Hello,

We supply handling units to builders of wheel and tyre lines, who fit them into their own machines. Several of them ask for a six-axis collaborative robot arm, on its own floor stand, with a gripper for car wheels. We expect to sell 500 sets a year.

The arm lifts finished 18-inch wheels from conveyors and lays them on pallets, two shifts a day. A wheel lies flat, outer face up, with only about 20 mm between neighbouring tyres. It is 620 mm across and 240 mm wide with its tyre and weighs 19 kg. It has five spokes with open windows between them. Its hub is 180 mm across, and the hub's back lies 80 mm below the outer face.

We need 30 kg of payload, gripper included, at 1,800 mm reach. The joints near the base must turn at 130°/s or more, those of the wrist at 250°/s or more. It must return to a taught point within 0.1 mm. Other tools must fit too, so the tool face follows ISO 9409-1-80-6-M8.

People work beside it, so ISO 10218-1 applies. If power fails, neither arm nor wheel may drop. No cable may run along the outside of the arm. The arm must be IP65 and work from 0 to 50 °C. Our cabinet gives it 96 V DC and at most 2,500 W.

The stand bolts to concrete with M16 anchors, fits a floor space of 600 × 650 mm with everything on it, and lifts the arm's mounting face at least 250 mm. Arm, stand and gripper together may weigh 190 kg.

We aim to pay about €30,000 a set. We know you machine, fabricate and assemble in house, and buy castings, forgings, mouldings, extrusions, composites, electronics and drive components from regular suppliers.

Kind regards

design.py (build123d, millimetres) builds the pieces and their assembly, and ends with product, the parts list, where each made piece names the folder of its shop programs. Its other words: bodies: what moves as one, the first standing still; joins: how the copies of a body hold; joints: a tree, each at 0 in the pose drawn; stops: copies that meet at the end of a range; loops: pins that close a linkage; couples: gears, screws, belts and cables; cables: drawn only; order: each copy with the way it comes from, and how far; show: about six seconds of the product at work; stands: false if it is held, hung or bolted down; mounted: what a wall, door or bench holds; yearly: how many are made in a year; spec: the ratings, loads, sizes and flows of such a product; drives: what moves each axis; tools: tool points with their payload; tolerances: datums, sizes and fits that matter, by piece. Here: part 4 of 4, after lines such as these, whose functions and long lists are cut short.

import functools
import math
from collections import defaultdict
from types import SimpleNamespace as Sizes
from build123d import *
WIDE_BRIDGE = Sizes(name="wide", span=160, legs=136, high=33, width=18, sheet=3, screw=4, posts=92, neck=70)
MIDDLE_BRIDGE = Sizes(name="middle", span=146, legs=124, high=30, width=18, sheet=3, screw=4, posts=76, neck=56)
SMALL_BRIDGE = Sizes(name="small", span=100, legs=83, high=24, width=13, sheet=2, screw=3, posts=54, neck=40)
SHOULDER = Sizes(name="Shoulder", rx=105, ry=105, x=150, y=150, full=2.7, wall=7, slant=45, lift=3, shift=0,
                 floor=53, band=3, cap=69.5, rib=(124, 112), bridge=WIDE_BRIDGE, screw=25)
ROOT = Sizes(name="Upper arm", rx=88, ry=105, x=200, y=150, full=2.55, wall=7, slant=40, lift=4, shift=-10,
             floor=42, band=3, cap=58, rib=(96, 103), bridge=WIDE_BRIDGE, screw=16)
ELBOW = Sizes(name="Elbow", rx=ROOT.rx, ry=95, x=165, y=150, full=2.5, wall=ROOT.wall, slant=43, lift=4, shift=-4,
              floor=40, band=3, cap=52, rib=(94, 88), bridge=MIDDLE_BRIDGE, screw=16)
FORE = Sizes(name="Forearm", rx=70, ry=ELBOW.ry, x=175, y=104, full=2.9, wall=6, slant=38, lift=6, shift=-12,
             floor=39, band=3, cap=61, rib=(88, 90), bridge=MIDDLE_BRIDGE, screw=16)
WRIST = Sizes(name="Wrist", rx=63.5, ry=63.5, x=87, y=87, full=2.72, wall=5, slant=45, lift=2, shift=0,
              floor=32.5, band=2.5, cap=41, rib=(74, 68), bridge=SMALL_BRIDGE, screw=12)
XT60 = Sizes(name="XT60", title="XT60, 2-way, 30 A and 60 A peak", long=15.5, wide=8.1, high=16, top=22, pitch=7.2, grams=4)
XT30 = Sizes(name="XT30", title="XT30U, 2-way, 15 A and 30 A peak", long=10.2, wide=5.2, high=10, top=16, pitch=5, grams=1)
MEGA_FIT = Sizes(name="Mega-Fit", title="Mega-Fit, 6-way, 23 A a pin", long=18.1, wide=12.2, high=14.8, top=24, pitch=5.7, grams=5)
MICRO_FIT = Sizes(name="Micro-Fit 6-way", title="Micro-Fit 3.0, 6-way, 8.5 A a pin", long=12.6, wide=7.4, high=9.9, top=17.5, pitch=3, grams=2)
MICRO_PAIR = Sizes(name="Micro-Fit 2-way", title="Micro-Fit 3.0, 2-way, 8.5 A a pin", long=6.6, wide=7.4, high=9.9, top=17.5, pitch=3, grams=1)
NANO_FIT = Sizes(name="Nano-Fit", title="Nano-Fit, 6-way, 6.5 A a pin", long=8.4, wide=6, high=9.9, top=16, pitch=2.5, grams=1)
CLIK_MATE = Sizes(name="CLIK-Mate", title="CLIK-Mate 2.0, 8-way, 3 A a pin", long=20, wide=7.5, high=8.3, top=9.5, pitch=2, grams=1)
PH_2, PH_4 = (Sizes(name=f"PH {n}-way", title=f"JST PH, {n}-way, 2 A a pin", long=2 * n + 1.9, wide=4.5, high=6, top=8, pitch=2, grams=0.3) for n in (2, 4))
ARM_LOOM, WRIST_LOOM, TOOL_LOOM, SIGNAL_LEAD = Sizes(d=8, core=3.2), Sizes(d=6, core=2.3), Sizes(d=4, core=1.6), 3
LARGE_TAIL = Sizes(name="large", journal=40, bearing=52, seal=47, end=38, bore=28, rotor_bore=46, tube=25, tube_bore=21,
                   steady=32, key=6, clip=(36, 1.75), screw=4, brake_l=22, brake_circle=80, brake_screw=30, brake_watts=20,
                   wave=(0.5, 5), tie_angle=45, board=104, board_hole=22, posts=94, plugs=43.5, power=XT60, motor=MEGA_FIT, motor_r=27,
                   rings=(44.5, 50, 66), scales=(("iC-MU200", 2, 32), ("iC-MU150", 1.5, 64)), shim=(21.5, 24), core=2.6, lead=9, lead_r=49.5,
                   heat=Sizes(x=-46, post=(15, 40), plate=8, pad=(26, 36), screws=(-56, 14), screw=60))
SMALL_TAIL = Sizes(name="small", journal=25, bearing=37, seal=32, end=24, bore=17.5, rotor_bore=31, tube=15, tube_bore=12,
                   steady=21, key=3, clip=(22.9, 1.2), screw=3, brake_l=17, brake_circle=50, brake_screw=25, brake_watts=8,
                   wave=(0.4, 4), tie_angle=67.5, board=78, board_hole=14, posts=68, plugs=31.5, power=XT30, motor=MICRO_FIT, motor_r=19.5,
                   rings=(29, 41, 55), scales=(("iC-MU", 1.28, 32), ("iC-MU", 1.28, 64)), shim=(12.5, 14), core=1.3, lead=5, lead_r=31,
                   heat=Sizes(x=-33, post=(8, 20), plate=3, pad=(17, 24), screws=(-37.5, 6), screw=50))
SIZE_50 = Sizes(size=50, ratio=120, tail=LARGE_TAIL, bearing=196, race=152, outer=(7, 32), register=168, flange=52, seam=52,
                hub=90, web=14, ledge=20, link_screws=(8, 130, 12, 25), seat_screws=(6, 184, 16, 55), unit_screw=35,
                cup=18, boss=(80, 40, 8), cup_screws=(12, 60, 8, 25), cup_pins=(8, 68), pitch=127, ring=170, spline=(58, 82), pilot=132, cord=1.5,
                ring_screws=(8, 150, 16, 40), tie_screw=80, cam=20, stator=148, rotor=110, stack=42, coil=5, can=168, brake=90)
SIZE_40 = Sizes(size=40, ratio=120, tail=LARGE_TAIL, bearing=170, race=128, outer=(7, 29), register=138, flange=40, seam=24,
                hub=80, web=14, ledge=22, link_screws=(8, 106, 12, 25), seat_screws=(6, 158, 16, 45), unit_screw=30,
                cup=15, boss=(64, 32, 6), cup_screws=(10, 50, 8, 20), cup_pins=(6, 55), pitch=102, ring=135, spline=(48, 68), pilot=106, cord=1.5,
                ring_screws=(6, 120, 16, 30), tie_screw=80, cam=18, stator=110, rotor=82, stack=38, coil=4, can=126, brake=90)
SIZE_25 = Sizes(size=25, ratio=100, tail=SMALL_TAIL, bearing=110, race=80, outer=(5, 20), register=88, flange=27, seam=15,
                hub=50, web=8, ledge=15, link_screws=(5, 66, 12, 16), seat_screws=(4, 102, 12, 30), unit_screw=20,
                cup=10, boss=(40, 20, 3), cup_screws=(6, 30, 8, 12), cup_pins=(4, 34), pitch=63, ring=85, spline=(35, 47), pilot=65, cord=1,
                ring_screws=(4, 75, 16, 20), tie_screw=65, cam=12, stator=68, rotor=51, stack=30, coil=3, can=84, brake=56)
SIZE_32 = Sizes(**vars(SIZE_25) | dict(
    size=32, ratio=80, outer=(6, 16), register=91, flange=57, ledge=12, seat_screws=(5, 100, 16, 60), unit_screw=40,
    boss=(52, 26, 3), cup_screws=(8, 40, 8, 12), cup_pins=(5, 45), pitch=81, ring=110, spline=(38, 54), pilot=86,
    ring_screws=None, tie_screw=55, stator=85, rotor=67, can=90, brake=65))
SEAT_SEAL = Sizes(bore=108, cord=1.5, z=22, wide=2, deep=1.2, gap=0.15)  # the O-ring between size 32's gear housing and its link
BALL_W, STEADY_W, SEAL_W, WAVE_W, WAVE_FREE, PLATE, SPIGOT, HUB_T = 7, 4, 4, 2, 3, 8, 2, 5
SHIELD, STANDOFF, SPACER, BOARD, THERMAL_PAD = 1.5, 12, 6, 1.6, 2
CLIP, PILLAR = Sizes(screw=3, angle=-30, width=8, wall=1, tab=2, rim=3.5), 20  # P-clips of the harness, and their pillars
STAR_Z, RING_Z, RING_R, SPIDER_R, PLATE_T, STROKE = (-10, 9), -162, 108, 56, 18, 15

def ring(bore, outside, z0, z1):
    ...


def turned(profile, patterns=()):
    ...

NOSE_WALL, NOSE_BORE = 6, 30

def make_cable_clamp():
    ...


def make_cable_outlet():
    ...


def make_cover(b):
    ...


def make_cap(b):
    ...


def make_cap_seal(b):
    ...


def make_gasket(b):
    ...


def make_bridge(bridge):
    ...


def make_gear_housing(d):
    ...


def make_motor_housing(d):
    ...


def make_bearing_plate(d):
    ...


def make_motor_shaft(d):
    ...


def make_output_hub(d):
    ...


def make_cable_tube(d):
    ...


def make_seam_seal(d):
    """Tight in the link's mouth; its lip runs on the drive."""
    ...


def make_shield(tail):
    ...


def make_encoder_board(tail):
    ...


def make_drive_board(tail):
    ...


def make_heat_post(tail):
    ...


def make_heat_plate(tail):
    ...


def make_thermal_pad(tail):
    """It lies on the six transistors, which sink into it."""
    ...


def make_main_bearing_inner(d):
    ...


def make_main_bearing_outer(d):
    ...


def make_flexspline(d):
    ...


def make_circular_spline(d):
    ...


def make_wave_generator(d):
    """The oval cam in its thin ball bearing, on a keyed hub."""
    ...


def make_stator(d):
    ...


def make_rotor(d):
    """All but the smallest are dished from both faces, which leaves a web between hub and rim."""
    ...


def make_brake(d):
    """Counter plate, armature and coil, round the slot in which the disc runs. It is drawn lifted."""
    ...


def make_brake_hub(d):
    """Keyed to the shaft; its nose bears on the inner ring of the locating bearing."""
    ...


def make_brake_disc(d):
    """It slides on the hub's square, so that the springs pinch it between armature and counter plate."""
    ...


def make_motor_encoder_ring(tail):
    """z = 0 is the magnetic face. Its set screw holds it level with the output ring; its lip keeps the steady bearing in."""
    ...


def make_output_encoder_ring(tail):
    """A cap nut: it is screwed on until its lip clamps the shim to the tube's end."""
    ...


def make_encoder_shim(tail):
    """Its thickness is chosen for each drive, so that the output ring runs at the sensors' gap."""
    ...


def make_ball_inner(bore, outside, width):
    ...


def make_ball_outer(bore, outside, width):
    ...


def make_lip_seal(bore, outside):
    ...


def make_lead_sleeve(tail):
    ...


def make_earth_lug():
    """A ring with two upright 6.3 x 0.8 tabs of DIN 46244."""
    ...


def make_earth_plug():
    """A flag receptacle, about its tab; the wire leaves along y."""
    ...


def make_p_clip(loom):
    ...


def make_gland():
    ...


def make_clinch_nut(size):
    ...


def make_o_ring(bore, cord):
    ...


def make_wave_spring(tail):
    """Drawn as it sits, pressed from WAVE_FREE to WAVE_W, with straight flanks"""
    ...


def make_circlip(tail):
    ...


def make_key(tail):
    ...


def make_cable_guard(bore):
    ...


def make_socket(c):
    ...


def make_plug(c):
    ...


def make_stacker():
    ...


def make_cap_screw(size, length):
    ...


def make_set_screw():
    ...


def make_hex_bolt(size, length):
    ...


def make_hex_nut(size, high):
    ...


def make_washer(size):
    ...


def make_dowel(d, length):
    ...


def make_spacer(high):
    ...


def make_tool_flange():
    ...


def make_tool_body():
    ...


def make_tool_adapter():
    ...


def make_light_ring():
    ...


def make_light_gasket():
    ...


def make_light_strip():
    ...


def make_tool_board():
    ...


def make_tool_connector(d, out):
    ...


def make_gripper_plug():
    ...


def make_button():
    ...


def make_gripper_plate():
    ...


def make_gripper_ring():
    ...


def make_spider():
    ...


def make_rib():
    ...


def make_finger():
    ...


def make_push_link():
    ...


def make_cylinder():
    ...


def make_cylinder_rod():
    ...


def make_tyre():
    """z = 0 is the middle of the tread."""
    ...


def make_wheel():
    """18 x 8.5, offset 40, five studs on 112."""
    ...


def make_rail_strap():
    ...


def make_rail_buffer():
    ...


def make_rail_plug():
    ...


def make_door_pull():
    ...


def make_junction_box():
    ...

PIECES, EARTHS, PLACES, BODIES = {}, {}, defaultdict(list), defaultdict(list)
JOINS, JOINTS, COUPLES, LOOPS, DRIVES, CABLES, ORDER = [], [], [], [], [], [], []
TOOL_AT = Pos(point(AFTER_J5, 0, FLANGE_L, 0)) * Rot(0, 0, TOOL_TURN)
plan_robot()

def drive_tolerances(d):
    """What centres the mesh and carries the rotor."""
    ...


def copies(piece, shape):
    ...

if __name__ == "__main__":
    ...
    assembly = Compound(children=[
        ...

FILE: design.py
        *copies("Gear housing 50", make_gear_housing(SIZE_50)),  # Gear housing 50
        *copies("Magnetic shield large", make_shield(LARGE_TAIL)),  # Magnetic shield large
        *copies("Encoder board large", make_encoder_board(LARGE_TAIL)),  # Encoder board large
        *copies("Drive board large", make_drive_board(LARGE_TAIL)),  # Drive board large
        *copies("Heat post large", make_heat_post(LARGE_TAIL)),  # Heat post large
        *copies("Heat plate large", make_heat_plate(LARGE_TAIL)),  # Heat plate large
        *copies("Output hub 40", make_output_hub(SIZE_40)),  # Output hub 40
        *copies("Cable tube 40", make_cable_tube(SIZE_40)),  # Cable tube 40
        *copies("Motor housing 40", make_motor_housing(SIZE_40)),  # Motor housing 40
        *copies("Motor shaft 40", make_motor_shaft(SIZE_40)),  # Motor shaft 40
        *copies("Bearing plate 40", make_bearing_plate(SIZE_40)),  # Bearing plate 40
        *copies("Gear housing 40", make_gear_housing(SIZE_40)),  # Gear housing 40
        *copies("Output hub 32", make_output_hub(SIZE_32)),  # Output hub 32
        *copies("Motor housing 32", make_motor_housing(SIZE_32)),  # Motor housing 32
        *copies("Bearing plate 32", make_bearing_plate(SIZE_32)),  # Bearing plate 32
        *copies("Gear housing 32", make_gear_housing(SIZE_32)),  # Gear housing 32
        *copies("Output hub 25", make_output_hub(SIZE_25)),  # Output hub 25
        *copies("Cable tube 25", make_cable_tube(SIZE_25)),  # Cable tube 25
        *copies("Motor housing 25", make_motor_housing(SIZE_25)),  # Motor housing 25
        *copies("Motor shaft 25", make_motor_shaft(SIZE_25)),  # Motor shaft 25
        *copies("Bearing plate 25", make_bearing_plate(SIZE_25)),  # Bearing plate 25
        *copies("Gear housing 25", make_gear_housing(SIZE_25)),  # Gear housing 25
        *copies("Magnetic shield small", make_shield(SMALL_TAIL)),  # Magnetic shield small
        *copies("Encoder board small", make_encoder_board(SMALL_TAIL)),  # Encoder board small
        *copies("Drive board small", make_drive_board(SMALL_TAIL)),  # Drive board small
        *copies("Heat post small", make_heat_post(SMALL_TAIL)),  # Heat post small
        *copies("Heat plate small", make_heat_plate(SMALL_TAIL)),  # Heat plate small
        *copies("Cable clamp", make_cable_clamp()),  # Cable clamp
        *copies("Seam seal 50", make_seam_seal(SIZE_50)),  # Seam seal 50
        *copies("Seam seal 40", make_seam_seal(SIZE_40)),  # Seam seal 40
        *copies("Seam seal 25", make_seam_seal(SIZE_25)),  # Seam seal 25
        *copies("Tool adapter", make_tool_adapter()),  # Tool adapter
        *copies("Tool body", make_tool_body()),  # Tool body
        *copies("Tool flange", make_tool_flange()),  # Tool flange
        *copies("Light ring", make_light_ring()),  # Light ring
        *copies("Tool board", make_tool_board()),  # Tool board
        *copies("Light gasket", make_light_gasket()),  # Light gasket
        *copies("Cover bridge wide", make_bridge(WIDE_BRIDGE)),  # Cover bridge wide
        *copies("Shoulder gasket", make_gasket(SHOULDER)),  # Shoulder gasket
        *copies("Shoulder cover", make_cover(SHOULDER)),  # Shoulder cover
        *copies("Shoulder cap", make_cap(SHOULDER)),  # Shoulder cap
        *copies("Shoulder cap seal", make_cap_seal(SHOULDER)),  # Shoulder cap seal
        *copies("Upper arm gasket", make_gasket(ROOT)),  # Upper arm gasket
        *copies("Upper arm cover", make_cover(ROOT)),  # Upper arm cover
        *copies("Upper arm cap", make_cap(ROOT)),  # Upper arm cap
        *copies("Upper arm cap seal", make_cap_seal(ROOT)),  # Upper arm cap seal
        *copies("Cover bridge middle", make_bridge(MIDDLE_BRIDGE)),  # Cover bridge middle
        *copies("Elbow gasket", make_gasket(ELBOW)),  # Elbow gasket
        *copies("Elbow cover", make_cover(ELBOW)),  # Elbow cover
        *copies("Elbow cap", make_cap(ELBOW)),  # Elbow cap
        *copies("Elbow cap seal", make_cap_seal(ELBOW)),  # Elbow cap seal
        *copies("Forearm gasket", make_gasket(FORE)),  # Forearm gasket
        *copies("Forearm cover", make_cover(FORE)),  # Forearm cover
        *copies("Forearm cap", make_cap(FORE)),  # Forearm cap
        *copies("Forearm cap seal", make_cap_seal(FORE)),  # Forearm cap seal
        *copies("Cover bridge small", make_bridge(SMALL_BRIDGE)),  # Cover bridge small
        *copies("Wrist gasket", make_gasket(WRIST)),  # Wrist gasket
        *copies("Wrist cover", make_cover(WRIST)),  # Wrist cover
        *copies("Wrist cap", make_cap(WRIST)),  # Wrist cap
        *copies("Wrist cap seal", make_cap_seal(WRIST)),  # Wrist cap seal
        *copies("Gripper plate", make_gripper_plate()),  # Gripper plate
        *copies("Gripper rib", make_rib()),  # Gripper rib
        *copies("Gripper ring", make_gripper_ring()),  # Gripper ring
        *copies("Gripper spider", make_spider()),  # Gripper spider
        *copies("Finger", make_finger()),  # Finger
        *copies("Push link", make_push_link()),  # Push link
        *copies("Door pull", make_door_pull()),  # Door pull
        *copies("Junction box", make_junction_box()),  # Junction box
        *copies("Washer M16", make_washer(16)),  # Washer M16
        *copies("Bolt M16x40", make_hex_bolt(16, 40)),  # Bolt M16x40
        *copies("Rail plug", make_rail_plug()),  # Rail plug
        *copies("Rail strap", make_rail_strap()),  # Rail strap
        *copies("Rail buffer", make_rail_buffer()),  # Rail buffer
        *copies("Washer M8", make_washer(8)),  # Washer M8
        *copies("Washer M10", make_washer(10)),  # Washer M10
        *copies("Bolt M8x12", make_hex_bolt(8, 12)),  # Bolt M8x12
        *copies("Bolt M8x50", make_hex_bolt(8, 50)),  # Bolt M8x50
        *copies("Nut M8", make_hex_nut(8, 6.8)),  # Nut M8
        *copies("Clinch nut M5", make_clinch_nut(5)),  # Clinch nut M5
        *copies("Main bearing 50 inner ring", make_main_bearing_inner(SIZE_50)),  # Main bearing 50 inner ring
        *copies("Main bearing 50 outer ring", make_main_bearing_outer(SIZE_50)),  # Main bearing 50 outer ring
        *copies("Flexspline 50", make_flexspline(SIZE_50)),  # Flexspline 50
        *copies("Stator 50", make_stator(SIZE_50)),  # Stator 50
        *copies("Rotor 50", make_rotor(SIZE_50)),  # Rotor 50
        *copies("Bearing 6808 inner ring", make_ball_inner(40, 52, BALL_W)),  # Bearing 6808 inner ring
        *copies("Bearing 6808 outer ring", make_ball_outer(40, 52, BALL_W)),  # Bearing 6808 outer ring
        *copies("Shaft seal large", make_lip_seal(LARGE_TAIL.journal, LARGE_TAIL.seal)),  # Shaft seal large
        *copies("Wave washer large", make_wave_spring(LARGE_TAIL)),  # Wave washer large
        *copies("Key large", make_key(LARGE_TAIL)),  # Key large
        *copies("Wave generator 50", make_wave_generator(SIZE_50)),  # Wave generator 50
        *copies("Circlip large", make_circlip(LARGE_TAIL)),  # Circlip large
        *copies("Circular spline 50", make_circular_spline(SIZE_50)),  # Circular spline 50
        *copies("Gear O-ring 50", make_o_ring(SIZE_50.pilot, SIZE_50.cord)),  # Gear O-ring 50
        *copies("Lead sleeve large", make_lead_sleeve(LARGE_TAIL)),  # Lead sleeve large
        *copies("Bearing 6705 inner ring", make_ball_inner(25, 32, STEADY_W)),  # Bearing 6705 inner ring
        *copies("Bearing 6705 outer ring", make_ball_outer(25, 32, STEADY_W)),  # Bearing 6705 outer ring
        *copies("Brake 50", make_brake(SIZE_50)),  # Brake 50
        *copies("Brake disc 50", make_brake_disc(SIZE_50)),  # Brake disc 50
        *copies("Brake hub 50", make_brake_hub(SIZE_50)),  # Brake hub 50
        *copies("Standoff", turned(ring(3, 4.2, 0, STANDOFF))),  # Standoff
        *copies("Motor encoder ring large", make_motor_encoder_ring(LARGE_TAIL)),  # Motor encoder ring large
        *copies("Output encoder ring large", make_output_encoder_ring(LARGE_TAIL)),  # Output encoder ring large
        *copies("Encoder shim large", make_encoder_shim(LARGE_TAIL)),  # Encoder shim large
        *copies("Board stacker", make_stacker()),  # Board stacker
        *copies("Main bearing 40 inner ring", make_main_bearing_inner(SIZE_40)),  # Main bearing 40 inner ring
        *copies("Main bearing 40 outer ring", make_main_bearing_outer(SIZE_40)),  # Main bearing 40 outer ring
        *copies("Flexspline 40", make_flexspline(SIZE_40)),  # Flexspline 40
        *copies("Stator 40", make_stator(SIZE_40)),  # Stator 40
        *copies("Rotor 40", make_rotor(SIZE_40)),  # Rotor 40
        *copies("Wave generator 40", make_wave_generator(SIZE_40)),  # Wave generator 40
        *copies("Circular spline 40", make_circular_spline(SIZE_40)),  # Circular spline 40
        *copies("Gear O-ring 40", make_o_ring(SIZE_40.pilot, SIZE_40.cord)),  # Gear O-ring 40
        *copies("Brake 40", make_brake(SIZE_40)),  # Brake 40
        *copies("Brake disc 40", make_brake_disc(SIZE_40)),  # Brake disc 40
        *copies("Brake hub 40", make_brake_hub(SIZE_40)),  # Brake hub 40
        *copies("Main bearing 32 inner ring", make_main_bearing_inner(SIZE_32)),  # Main bearing 32 inner ring
        *copies("Main bearing 32 outer ring", make_main_bearing_outer(SIZE_32)),  # Main bearing 32 outer ring
        *copies("Flexspline 32", make_flexspline(SIZE_32)),  # Flexspline 32
        *copies("Stator 32", make_stator(SIZE_32)),  # Stator 32
        *copies("Rotor 32", make_rotor(SIZE_32)),  # Rotor 32
        *copies("Wave generator 32", make_wave_generator(SIZE_32)),  # Wave generator 32
        *copies("Circular spline 32", make_circular_spline(SIZE_32)),  # Circular spline 32
        *copies("Gear O-ring 32", make_o_ring(SIZE_32.pilot, SIZE_32.cord)),  # Gear O-ring 32
        *copies("Seat O-ring 32", make_o_ring(SEAT_SEAL.bore, SEAT_SEAL.cord)),  # Seat O-ring 32
        *copies("Brake 32", make_brake(SIZE_32)),  # Brake 32
        *copies("Brake disc 32", make_brake_disc(SIZE_32)),  # Brake disc 32
        *copies("Brake hub 32", make_brake_hub(SIZE_32)),  # Brake hub 32
        *copies("Main bearing 25 inner ring", make_main_bearing_inner(SIZE_25)),  # Main bearing 25 inner ring
        *copies("Main bearing 25 outer ring", make_main_bearing_outer(SIZE_25)),  # Main bearing 25 outer ring
        *copies("Flexspline 25", make_flexspline(SIZE_25)),  # Flexspline 25
        *copies("Stator 25", make_stator(SIZE_25)),  # Stator 25
        *copies("Rotor 25", make_rotor(SIZE_25)),  # Rotor 25
        *copies("Bearing 6805 inner ring", make_ball_inner(25, 37, BALL_W)),  # Bearing 6805 inner ring
        *copies("Bearing 6805 outer ring", make_ball_outer(25, 37, BALL_W)),  # Bearing 6805 outer ring
        *copies("Shaft seal small", make_lip_seal(SMALL_TAIL.journal, SMALL_TAIL.seal)),  # Shaft seal small
        *copies("Wave washer small", make_wave_spring(SMALL_TAIL)),  # Wave washer small
        *copies("Key small", make_key(SMALL_TAIL)),  # Key small
        *copies("Wave generator 25", make_wave_generator(SIZE_25)),  # Wave generator 25
        *copies("Circlip small", make_circlip(SMALL_TAIL)),  # Circlip small
        *copies("Circular spline 25", make_circular_spline(SIZE_25)),  # Circular spline 25
        *copies("Gear O-ring 25", make_o_ring(SIZE_25.pilot, SIZE_25.cord)),  # Gear O-ring 25
        *copies("Lead sleeve small", make_lead_sleeve(SMALL_TAIL)),  # Lead sleeve small
        *copies("Bearing 6702 inner ring", make_ball_inner(15, 21, STEADY_W)),  # Bearing 6702 inner ring
        *copies("Bearing 6702 outer ring", make_ball_outer(15, 21, STEADY_W)),  # Bearing 6702 outer ring
        *copies("Brake 25", make_brake(SIZE_25)),  # Brake 25
        *copies("Brake disc 25", make_brake_disc(SIZE_25)),  # Brake disc 25
        *copies("Brake hub 25", make_brake_hub(SIZE_25)),  # Brake hub 25
        *copies("Motor encoder ring small", make_motor_encoder_ring(SMALL_TAIL)),  # Motor encoder ring small
        *copies("Output encoder ring small", make_output_encoder_ring(SMALL_TAIL)),  # Output encoder ring small
        *copies("Encoder shim small", make_encoder_shim(SMALL_TAIL)),  # Encoder shim small
        *copies("Base connector", make_cable_outlet()),  # Base connector
        *copies("Earth lug", make_earth_lug()),  # Earth lug
        *copies("Earth plug", make_earth_plug()),  # Earth plug
        *copies("Base gland", make_gland()),  # Base gland
        *copies("Cable guard 21", make_cable_guard(LARGE_TAIL.tube_bore)),  # Cable guard 21
        *copies("Cable guard 12", make_cable_guard(SMALL_TAIL.tube_bore)),  # Cable guard 12
        *copies("Cable guard 28", make_cable_guard(NOSE_BORE - 2)),  # Cable guard 28
        *copies("P-clip 8", make_p_clip(ARM_LOOM)),  # P-clip 8
        *copies("P-clip 6", make_p_clip(WRIST_LOOM)),  # P-clip 6
        *copies("P-clip 4", make_p_clip(TOOL_LOOM)),  # P-clip 4
        *copies("Spacer M3x6", make_spacer(SPACER)),  # Spacer M3x6
        *copies("Spacer M3x20", make_spacer(PILLAR)),  # Spacer M3x20
        *copies("Thermal pad large", make_thermal_pad(LARGE_TAIL)),  # Thermal pad large
        *copies("Thermal pad small", make_thermal_pad(SMALL_TAIL)),  # Thermal pad small
        *copies("XT60 socket, upright", make_socket(XT60)),  # XT60 socket, upright
        *copies("XT60 plug", make_plug(XT60)),  # XT60 plug
        *copies("XT30 socket, upright", make_socket(XT30)),  # XT30 socket, upright
        *copies("XT30 plug", make_plug(XT30)),  # XT30 plug
        *copies("Mega-Fit socket, upright", make_socket(MEGA_FIT)),  # Mega-Fit socket, upright
        *copies("Mega-Fit plug", make_plug(MEGA_FIT)),  # Mega-Fit plug
        *copies("Micro-Fit 6-way socket, upright", make_socket(MICRO_FIT)),  # Micro-Fit 6-way socket, upright
        *copies("Micro-Fit 6-way plug", make_plug(MICRO_FIT)),  # Micro-Fit 6-way plug
        *copies("Micro-Fit 2-way socket, upright", make_socket(MICRO_PAIR)),  # Micro-Fit 2-way socket, upright
        *copies("Micro-Fit 2-way plug", make_plug(MICRO_PAIR)),  # Micro-Fit 2-way plug
        *copies("Nano-Fit socket, upright", make_socket(NANO_FIT)),  # Nano-Fit socket, upright
        *copies("Nano-Fit plug", make_plug(NANO_FIT)),  # Nano-Fit plug
        *copies("CLIK-Mate socket, upright", make_socket(CLIK_MATE)),  # CLIK-Mate socket, upright
        *copies("CLIK-Mate plug", make_plug(CLIK_MATE)),  # CLIK-Mate plug
        *copies("PH 2-way socket, upright", make_socket(PH_2)),  # PH 2-way socket, upright
        *copies("PH 2-way plug", make_plug(PH_2)),  # PH 2-way plug
        *copies("PH 4-way socket, upright", make_socket(PH_4)),  # PH 4-way socket, upright
        *copies("PH 4-way plug", make_plug(PH_4)),  # PH 4-way plug
        *copies("Nano-Fit socket, right-angle", make_socket(NANO_FIT)),  # Nano-Fit socket, right-angle
        *copies("Light strip", make_light_strip()),  # Light strip
        *copies("Teach button", make_button()),  # Teach button
        *copies("Tool connector A", make_tool_connector(7.25, 1.5)),  # Tool connector A
        *copies("Tool connector B", make_tool_connector(7.9, 7)),  # Tool connector B
        *copies("Clinch nut M4", make_clinch_nut(4)),  # Clinch nut M4
        *copies("Clinch nut M3", make_clinch_nut(3)),  # Clinch nut M3
        *copies("Gripper cylinder", make_cylinder()),  # Gripper cylinder
        *copies("Gripper cylinder rod", make_cylinder_rod()),  # Gripper cylinder rod
        *copies("Gripper plug", make_gripper_plug()),  # Gripper plug
        *copies("Car wheel", make_wheel()),  # Car wheel
        *copies("Car tyre", make_tyre()),  # Car tyre

        *copies("Dowel 8x16", make_dowel(8, 16)),  # Dowel 8x16
        *copies("Dowel 6x12", make_dowel(6, 12)),  # Dowel 6x12
        *copies("Dowel 4x8", make_dowel(4, 8)),  # Dowel 4x8
        *copies("Dowel 5x10", make_dowel(5, 10)),  # Dowel 5x10
        *copies("Dowel 8x35", make_dowel(8, 35)),  # Dowel 8x35
        *copies("Set screw, thread lock", make_set_screw()),  # Set screw, thread lock
        *copies("Screw M3x6, thread lock", make_cap_screw(3, 6)),  # Screw M3x6, thread lock
        *copies("Screw M3x10, thread lock", make_cap_screw(3, 10)),  # Screw M3x10, thread lock
        *copies("Screw M3x12, nylon patch", make_cap_screw(3, 12)),  # Screw M3x12, nylon patch
        *copies("Screw M3x25, thread lock", make_cap_screw(3, 25)),  # Screw M3x25, thread lock
        *copies("Screw M3x50, thread lock", make_cap_screw(3, 50)),  # Screw M3x50, thread lock
        *copies("Screw M4x8, thread lock", make_cap_screw(4, 8)),  # Screw M4x8, thread lock
        *copies("Screw M4x10, thread lock", make_cap_screw(4, 10)),  # Screw M4x10, thread lock
        *copies("Screw M4x16, nylon patch", make_cap_screw(4, 16)),  # Screw M4x16, nylon patch
        *copies("Screw M4x20, thread lock", make_cap_screw(4, 20)),  # Screw M4x20, thread lock
        *copies("Screw M4x25, thread lock", make_cap_screw(4, 25)),  # Screw M4x25, thread lock
        *copies("Screw M4x25, nylon patch", make_cap_screw(4, 25)),  # Screw M4x25, nylon patch
        *copies("Screw M4x30, thread lock", make_cap_screw(4, 30)),  # Screw M4x30, thread lock
        *copies("Screw M4x35, thread lock", make_cap_screw(4, 35)),  # Screw M4x35, thread lock
        *copies("Screw M4x40, thread lock", make_cap_screw(4, 40)),  # Screw M4x40, thread lock
        *copies("Screw M4x50, thread lock", make_cap_screw(4, 50)),  # Screw M4x50, thread lock
        *copies("Screw M4x55, thread lock", make_cap_screw(4, 55)),  # Screw M4x55, thread lock
        *copies("Screw M4x60, thread lock", make_cap_screw(4, 60)),  # Screw M4x60, thread lock
        *copies("Screw M4x65, thread lock", make_cap_screw(4, 65)),  # Screw M4x65, thread lock
        *copies("Screw M4x80, thread lock", make_cap_screw(4, 80)),  # Screw M4x80, thread lock
        *copies("Screw M5x10, thread lock", make_cap_screw(5, 10)),  # Screw M5x10, thread lock
        *copies("Screw M5x16, thread lock", make_cap_screw(5, 16)),  # Screw M5x16, thread lock
        *copies("Screw M5x60, thread lock", make_cap_screw(5, 60)),  # Screw M5x60, thread lock
        *copies("Screw M6x12, thread lock", make_cap_screw(6, 12)),  # Screw M6x12, thread lock
        *copies("Screw M6x20, thread lock", make_cap_screw(6, 20)),  # Screw M6x20, thread lock
        *copies("Screw M6x30, thread lock", make_cap_screw(6, 30)),  # Screw M6x30, thread lock
        *copies("Screw M6x45, thread lock", make_cap_screw(6, 45)),  # Screw M6x45, thread lock
        *copies("Screw M6x55, thread lock", make_cap_screw(6, 55)),  # Screw M6x55, thread lock
        *copies("Screw M8x12, thread lock", make_cap_screw(8, 12)),  # Screw M8x12, thread lock
        *copies("Screw M8x25, thread lock", make_cap_screw(8, 25)),  # Screw M8x25, thread lock
        *copies("Screw M8x40, thread lock", make_cap_screw(8, 40)),  # Screw M8x40, thread lock
        *copies("Screw M10x20, thread lock", make_cap_screw(10, 20)),  # Screw M10x20, thread lock
        *copies("Screw M10x30, thread lock", make_cap_screw(10, 30)),  # Screw M10x30, thread lock
        *copies("Screw M12x25, thread lock", make_cap_screw(12, 25)),  # Screw M12x25, thread lock
    ])

product = {
    "name": "Six-axis collaborative robot arm, 30 kg, 1800 mm, with wheel gripper",
    "yearly": 500,
    "pieces": PIECES,
    "bodies": BODIES,
    "joins": JOINS,
    "joints": JOINTS,
    "couples": COUPLES,
    "loops": LOOPS,
    "stops": [{"joint": "grip", "at": 0, "between": ["Finger-1", "Car wheel-1"]},
              {"joint": "grip", "at": STROKE, "between": ["Gripper cylinder rod-1", "Gripper cylinder-1"]}],
    "drives": DRIVES,  # stretched out under full load, J2 to J4 must speed up gently to stay under their peak
    "tools": [{"on": "Tool flange-1", "at": TOOL_AT.position, "payload_kg": 30}],  # the gripper counts toward it
    # Rails, all from the cabinet through the base connector and from board to board
    #   96 V, 5 A typical and 26 A peak, for the bridges alone: by XT60 plugs as far as J3, fused at 30 A in the cabinet; in the wrists by
    #     XT30 plugs, behind a 15 A fuse on each board. The controller shares these currents out among the axes, so that none has
    #     its full torque at its full speed. The cabinet's capacitors and brake chopper lie on the arm's side of its contactor.
    #   Stop lines A and B, 96 V, 1 A and 0.2 A, fused at 2 A: each through its own contact of the safety relay, from ahead of that contactor,
    #     by the Nano-Fit plugs. A feeds the brake coils (which hold at half their voltage) and frees the gate drivers.
    #     From B each drive board makes 12 V, 0.25 A and 3.3 V, 0.1 A for gate drivers, controller and encoders. The motors can feed neither.
    #   24 V PELV, 2 A and 3 A peak, fused at 5 A: for the tool end alone, with a return of its own, by the same plugs and the bus pair.
    #   Earth: a green and yellow core of the harness, to a lug on each link; the pedestal by the foot's bolts.
    # Each joint
    #   Motor: the three-phase bridge of its drive board, by two orange cores a phase and the Mega-Fit plug (31 A, 45 A peak)
    #     or the Micro-Fit plug of the wrists (12 A, 17 A peak; J6 8 A, 13 A peak). Its thermistor: by the white lead. A second one lies on the bridge.
    #   Brake: stop line A and the low-side switch of its drive board, by the red lead and the 2-way plug. Its coil freewheels only while
    #     the drive runs; at a stop it empties into a surge diode, so that the brake bites before the arm falls.
    #   Motor and output encoders: the two sensors of its encoder board, through the board stacker. The count of whole turns is kept twice,
    #     in that board's memory and in the cabinet; without power the brake keeps it true.
    # Tool end
    #   Button, light strip and tool connectors: the tool board, by the grey leads; each connector through a self-resetting fuse of 2.5 A.
    #   Gripper cylinder: tool connector A.
    # The stop button is on the cabinet's pendant. It opens both stop lines and the 96 V rail. Either line alone takes the torque off and
    # closes the brakes, whatever the processors do. With the lines on and the rail off, the pendant lifts one brake to free a person.
    "cables": CABLES,
    "order": ORDER,
    "tolerances": drive_tolerances(SIZE_50) | drive_tolerances(SIZE_40) | drive_tolerances(SIZE_32) | drive_tolerances(SIZE_25),
    "show": [{"move": {"J2": -12, "J3": 22, "J4": 34}, "seconds": 1},
             {"move": {"J1": 70, "J5": 45, "J6": 180}, "seconds": 1.5},
             {"move": {"J1": 100, "J5": 0, "J6": 360, "J2": 0, "J3": 0, "J4": 0}, "seconds": 1.5},
             {"move": {"J2": 11.5, "J4": -11.5}, "seconds": 0.8},
             {"move": {"grip": STROKE}, "seconds": 0.5},
             {"move": {"grip": 0}, "seconds": 0.5},
             {"move": {"J1": 0, "J2": 0, "J4": 0, "J6": 0}, "seconds": 1.6}],
    "stands": False,
    "mounted": ["Floor plate-1"],
    "spec": {"grams": 168000, "volts": 96, "watts": 2500, "ip": 65, "celsius": [0, 50], "mates": [["Tool flange-1", "PCD 80"]]},
}
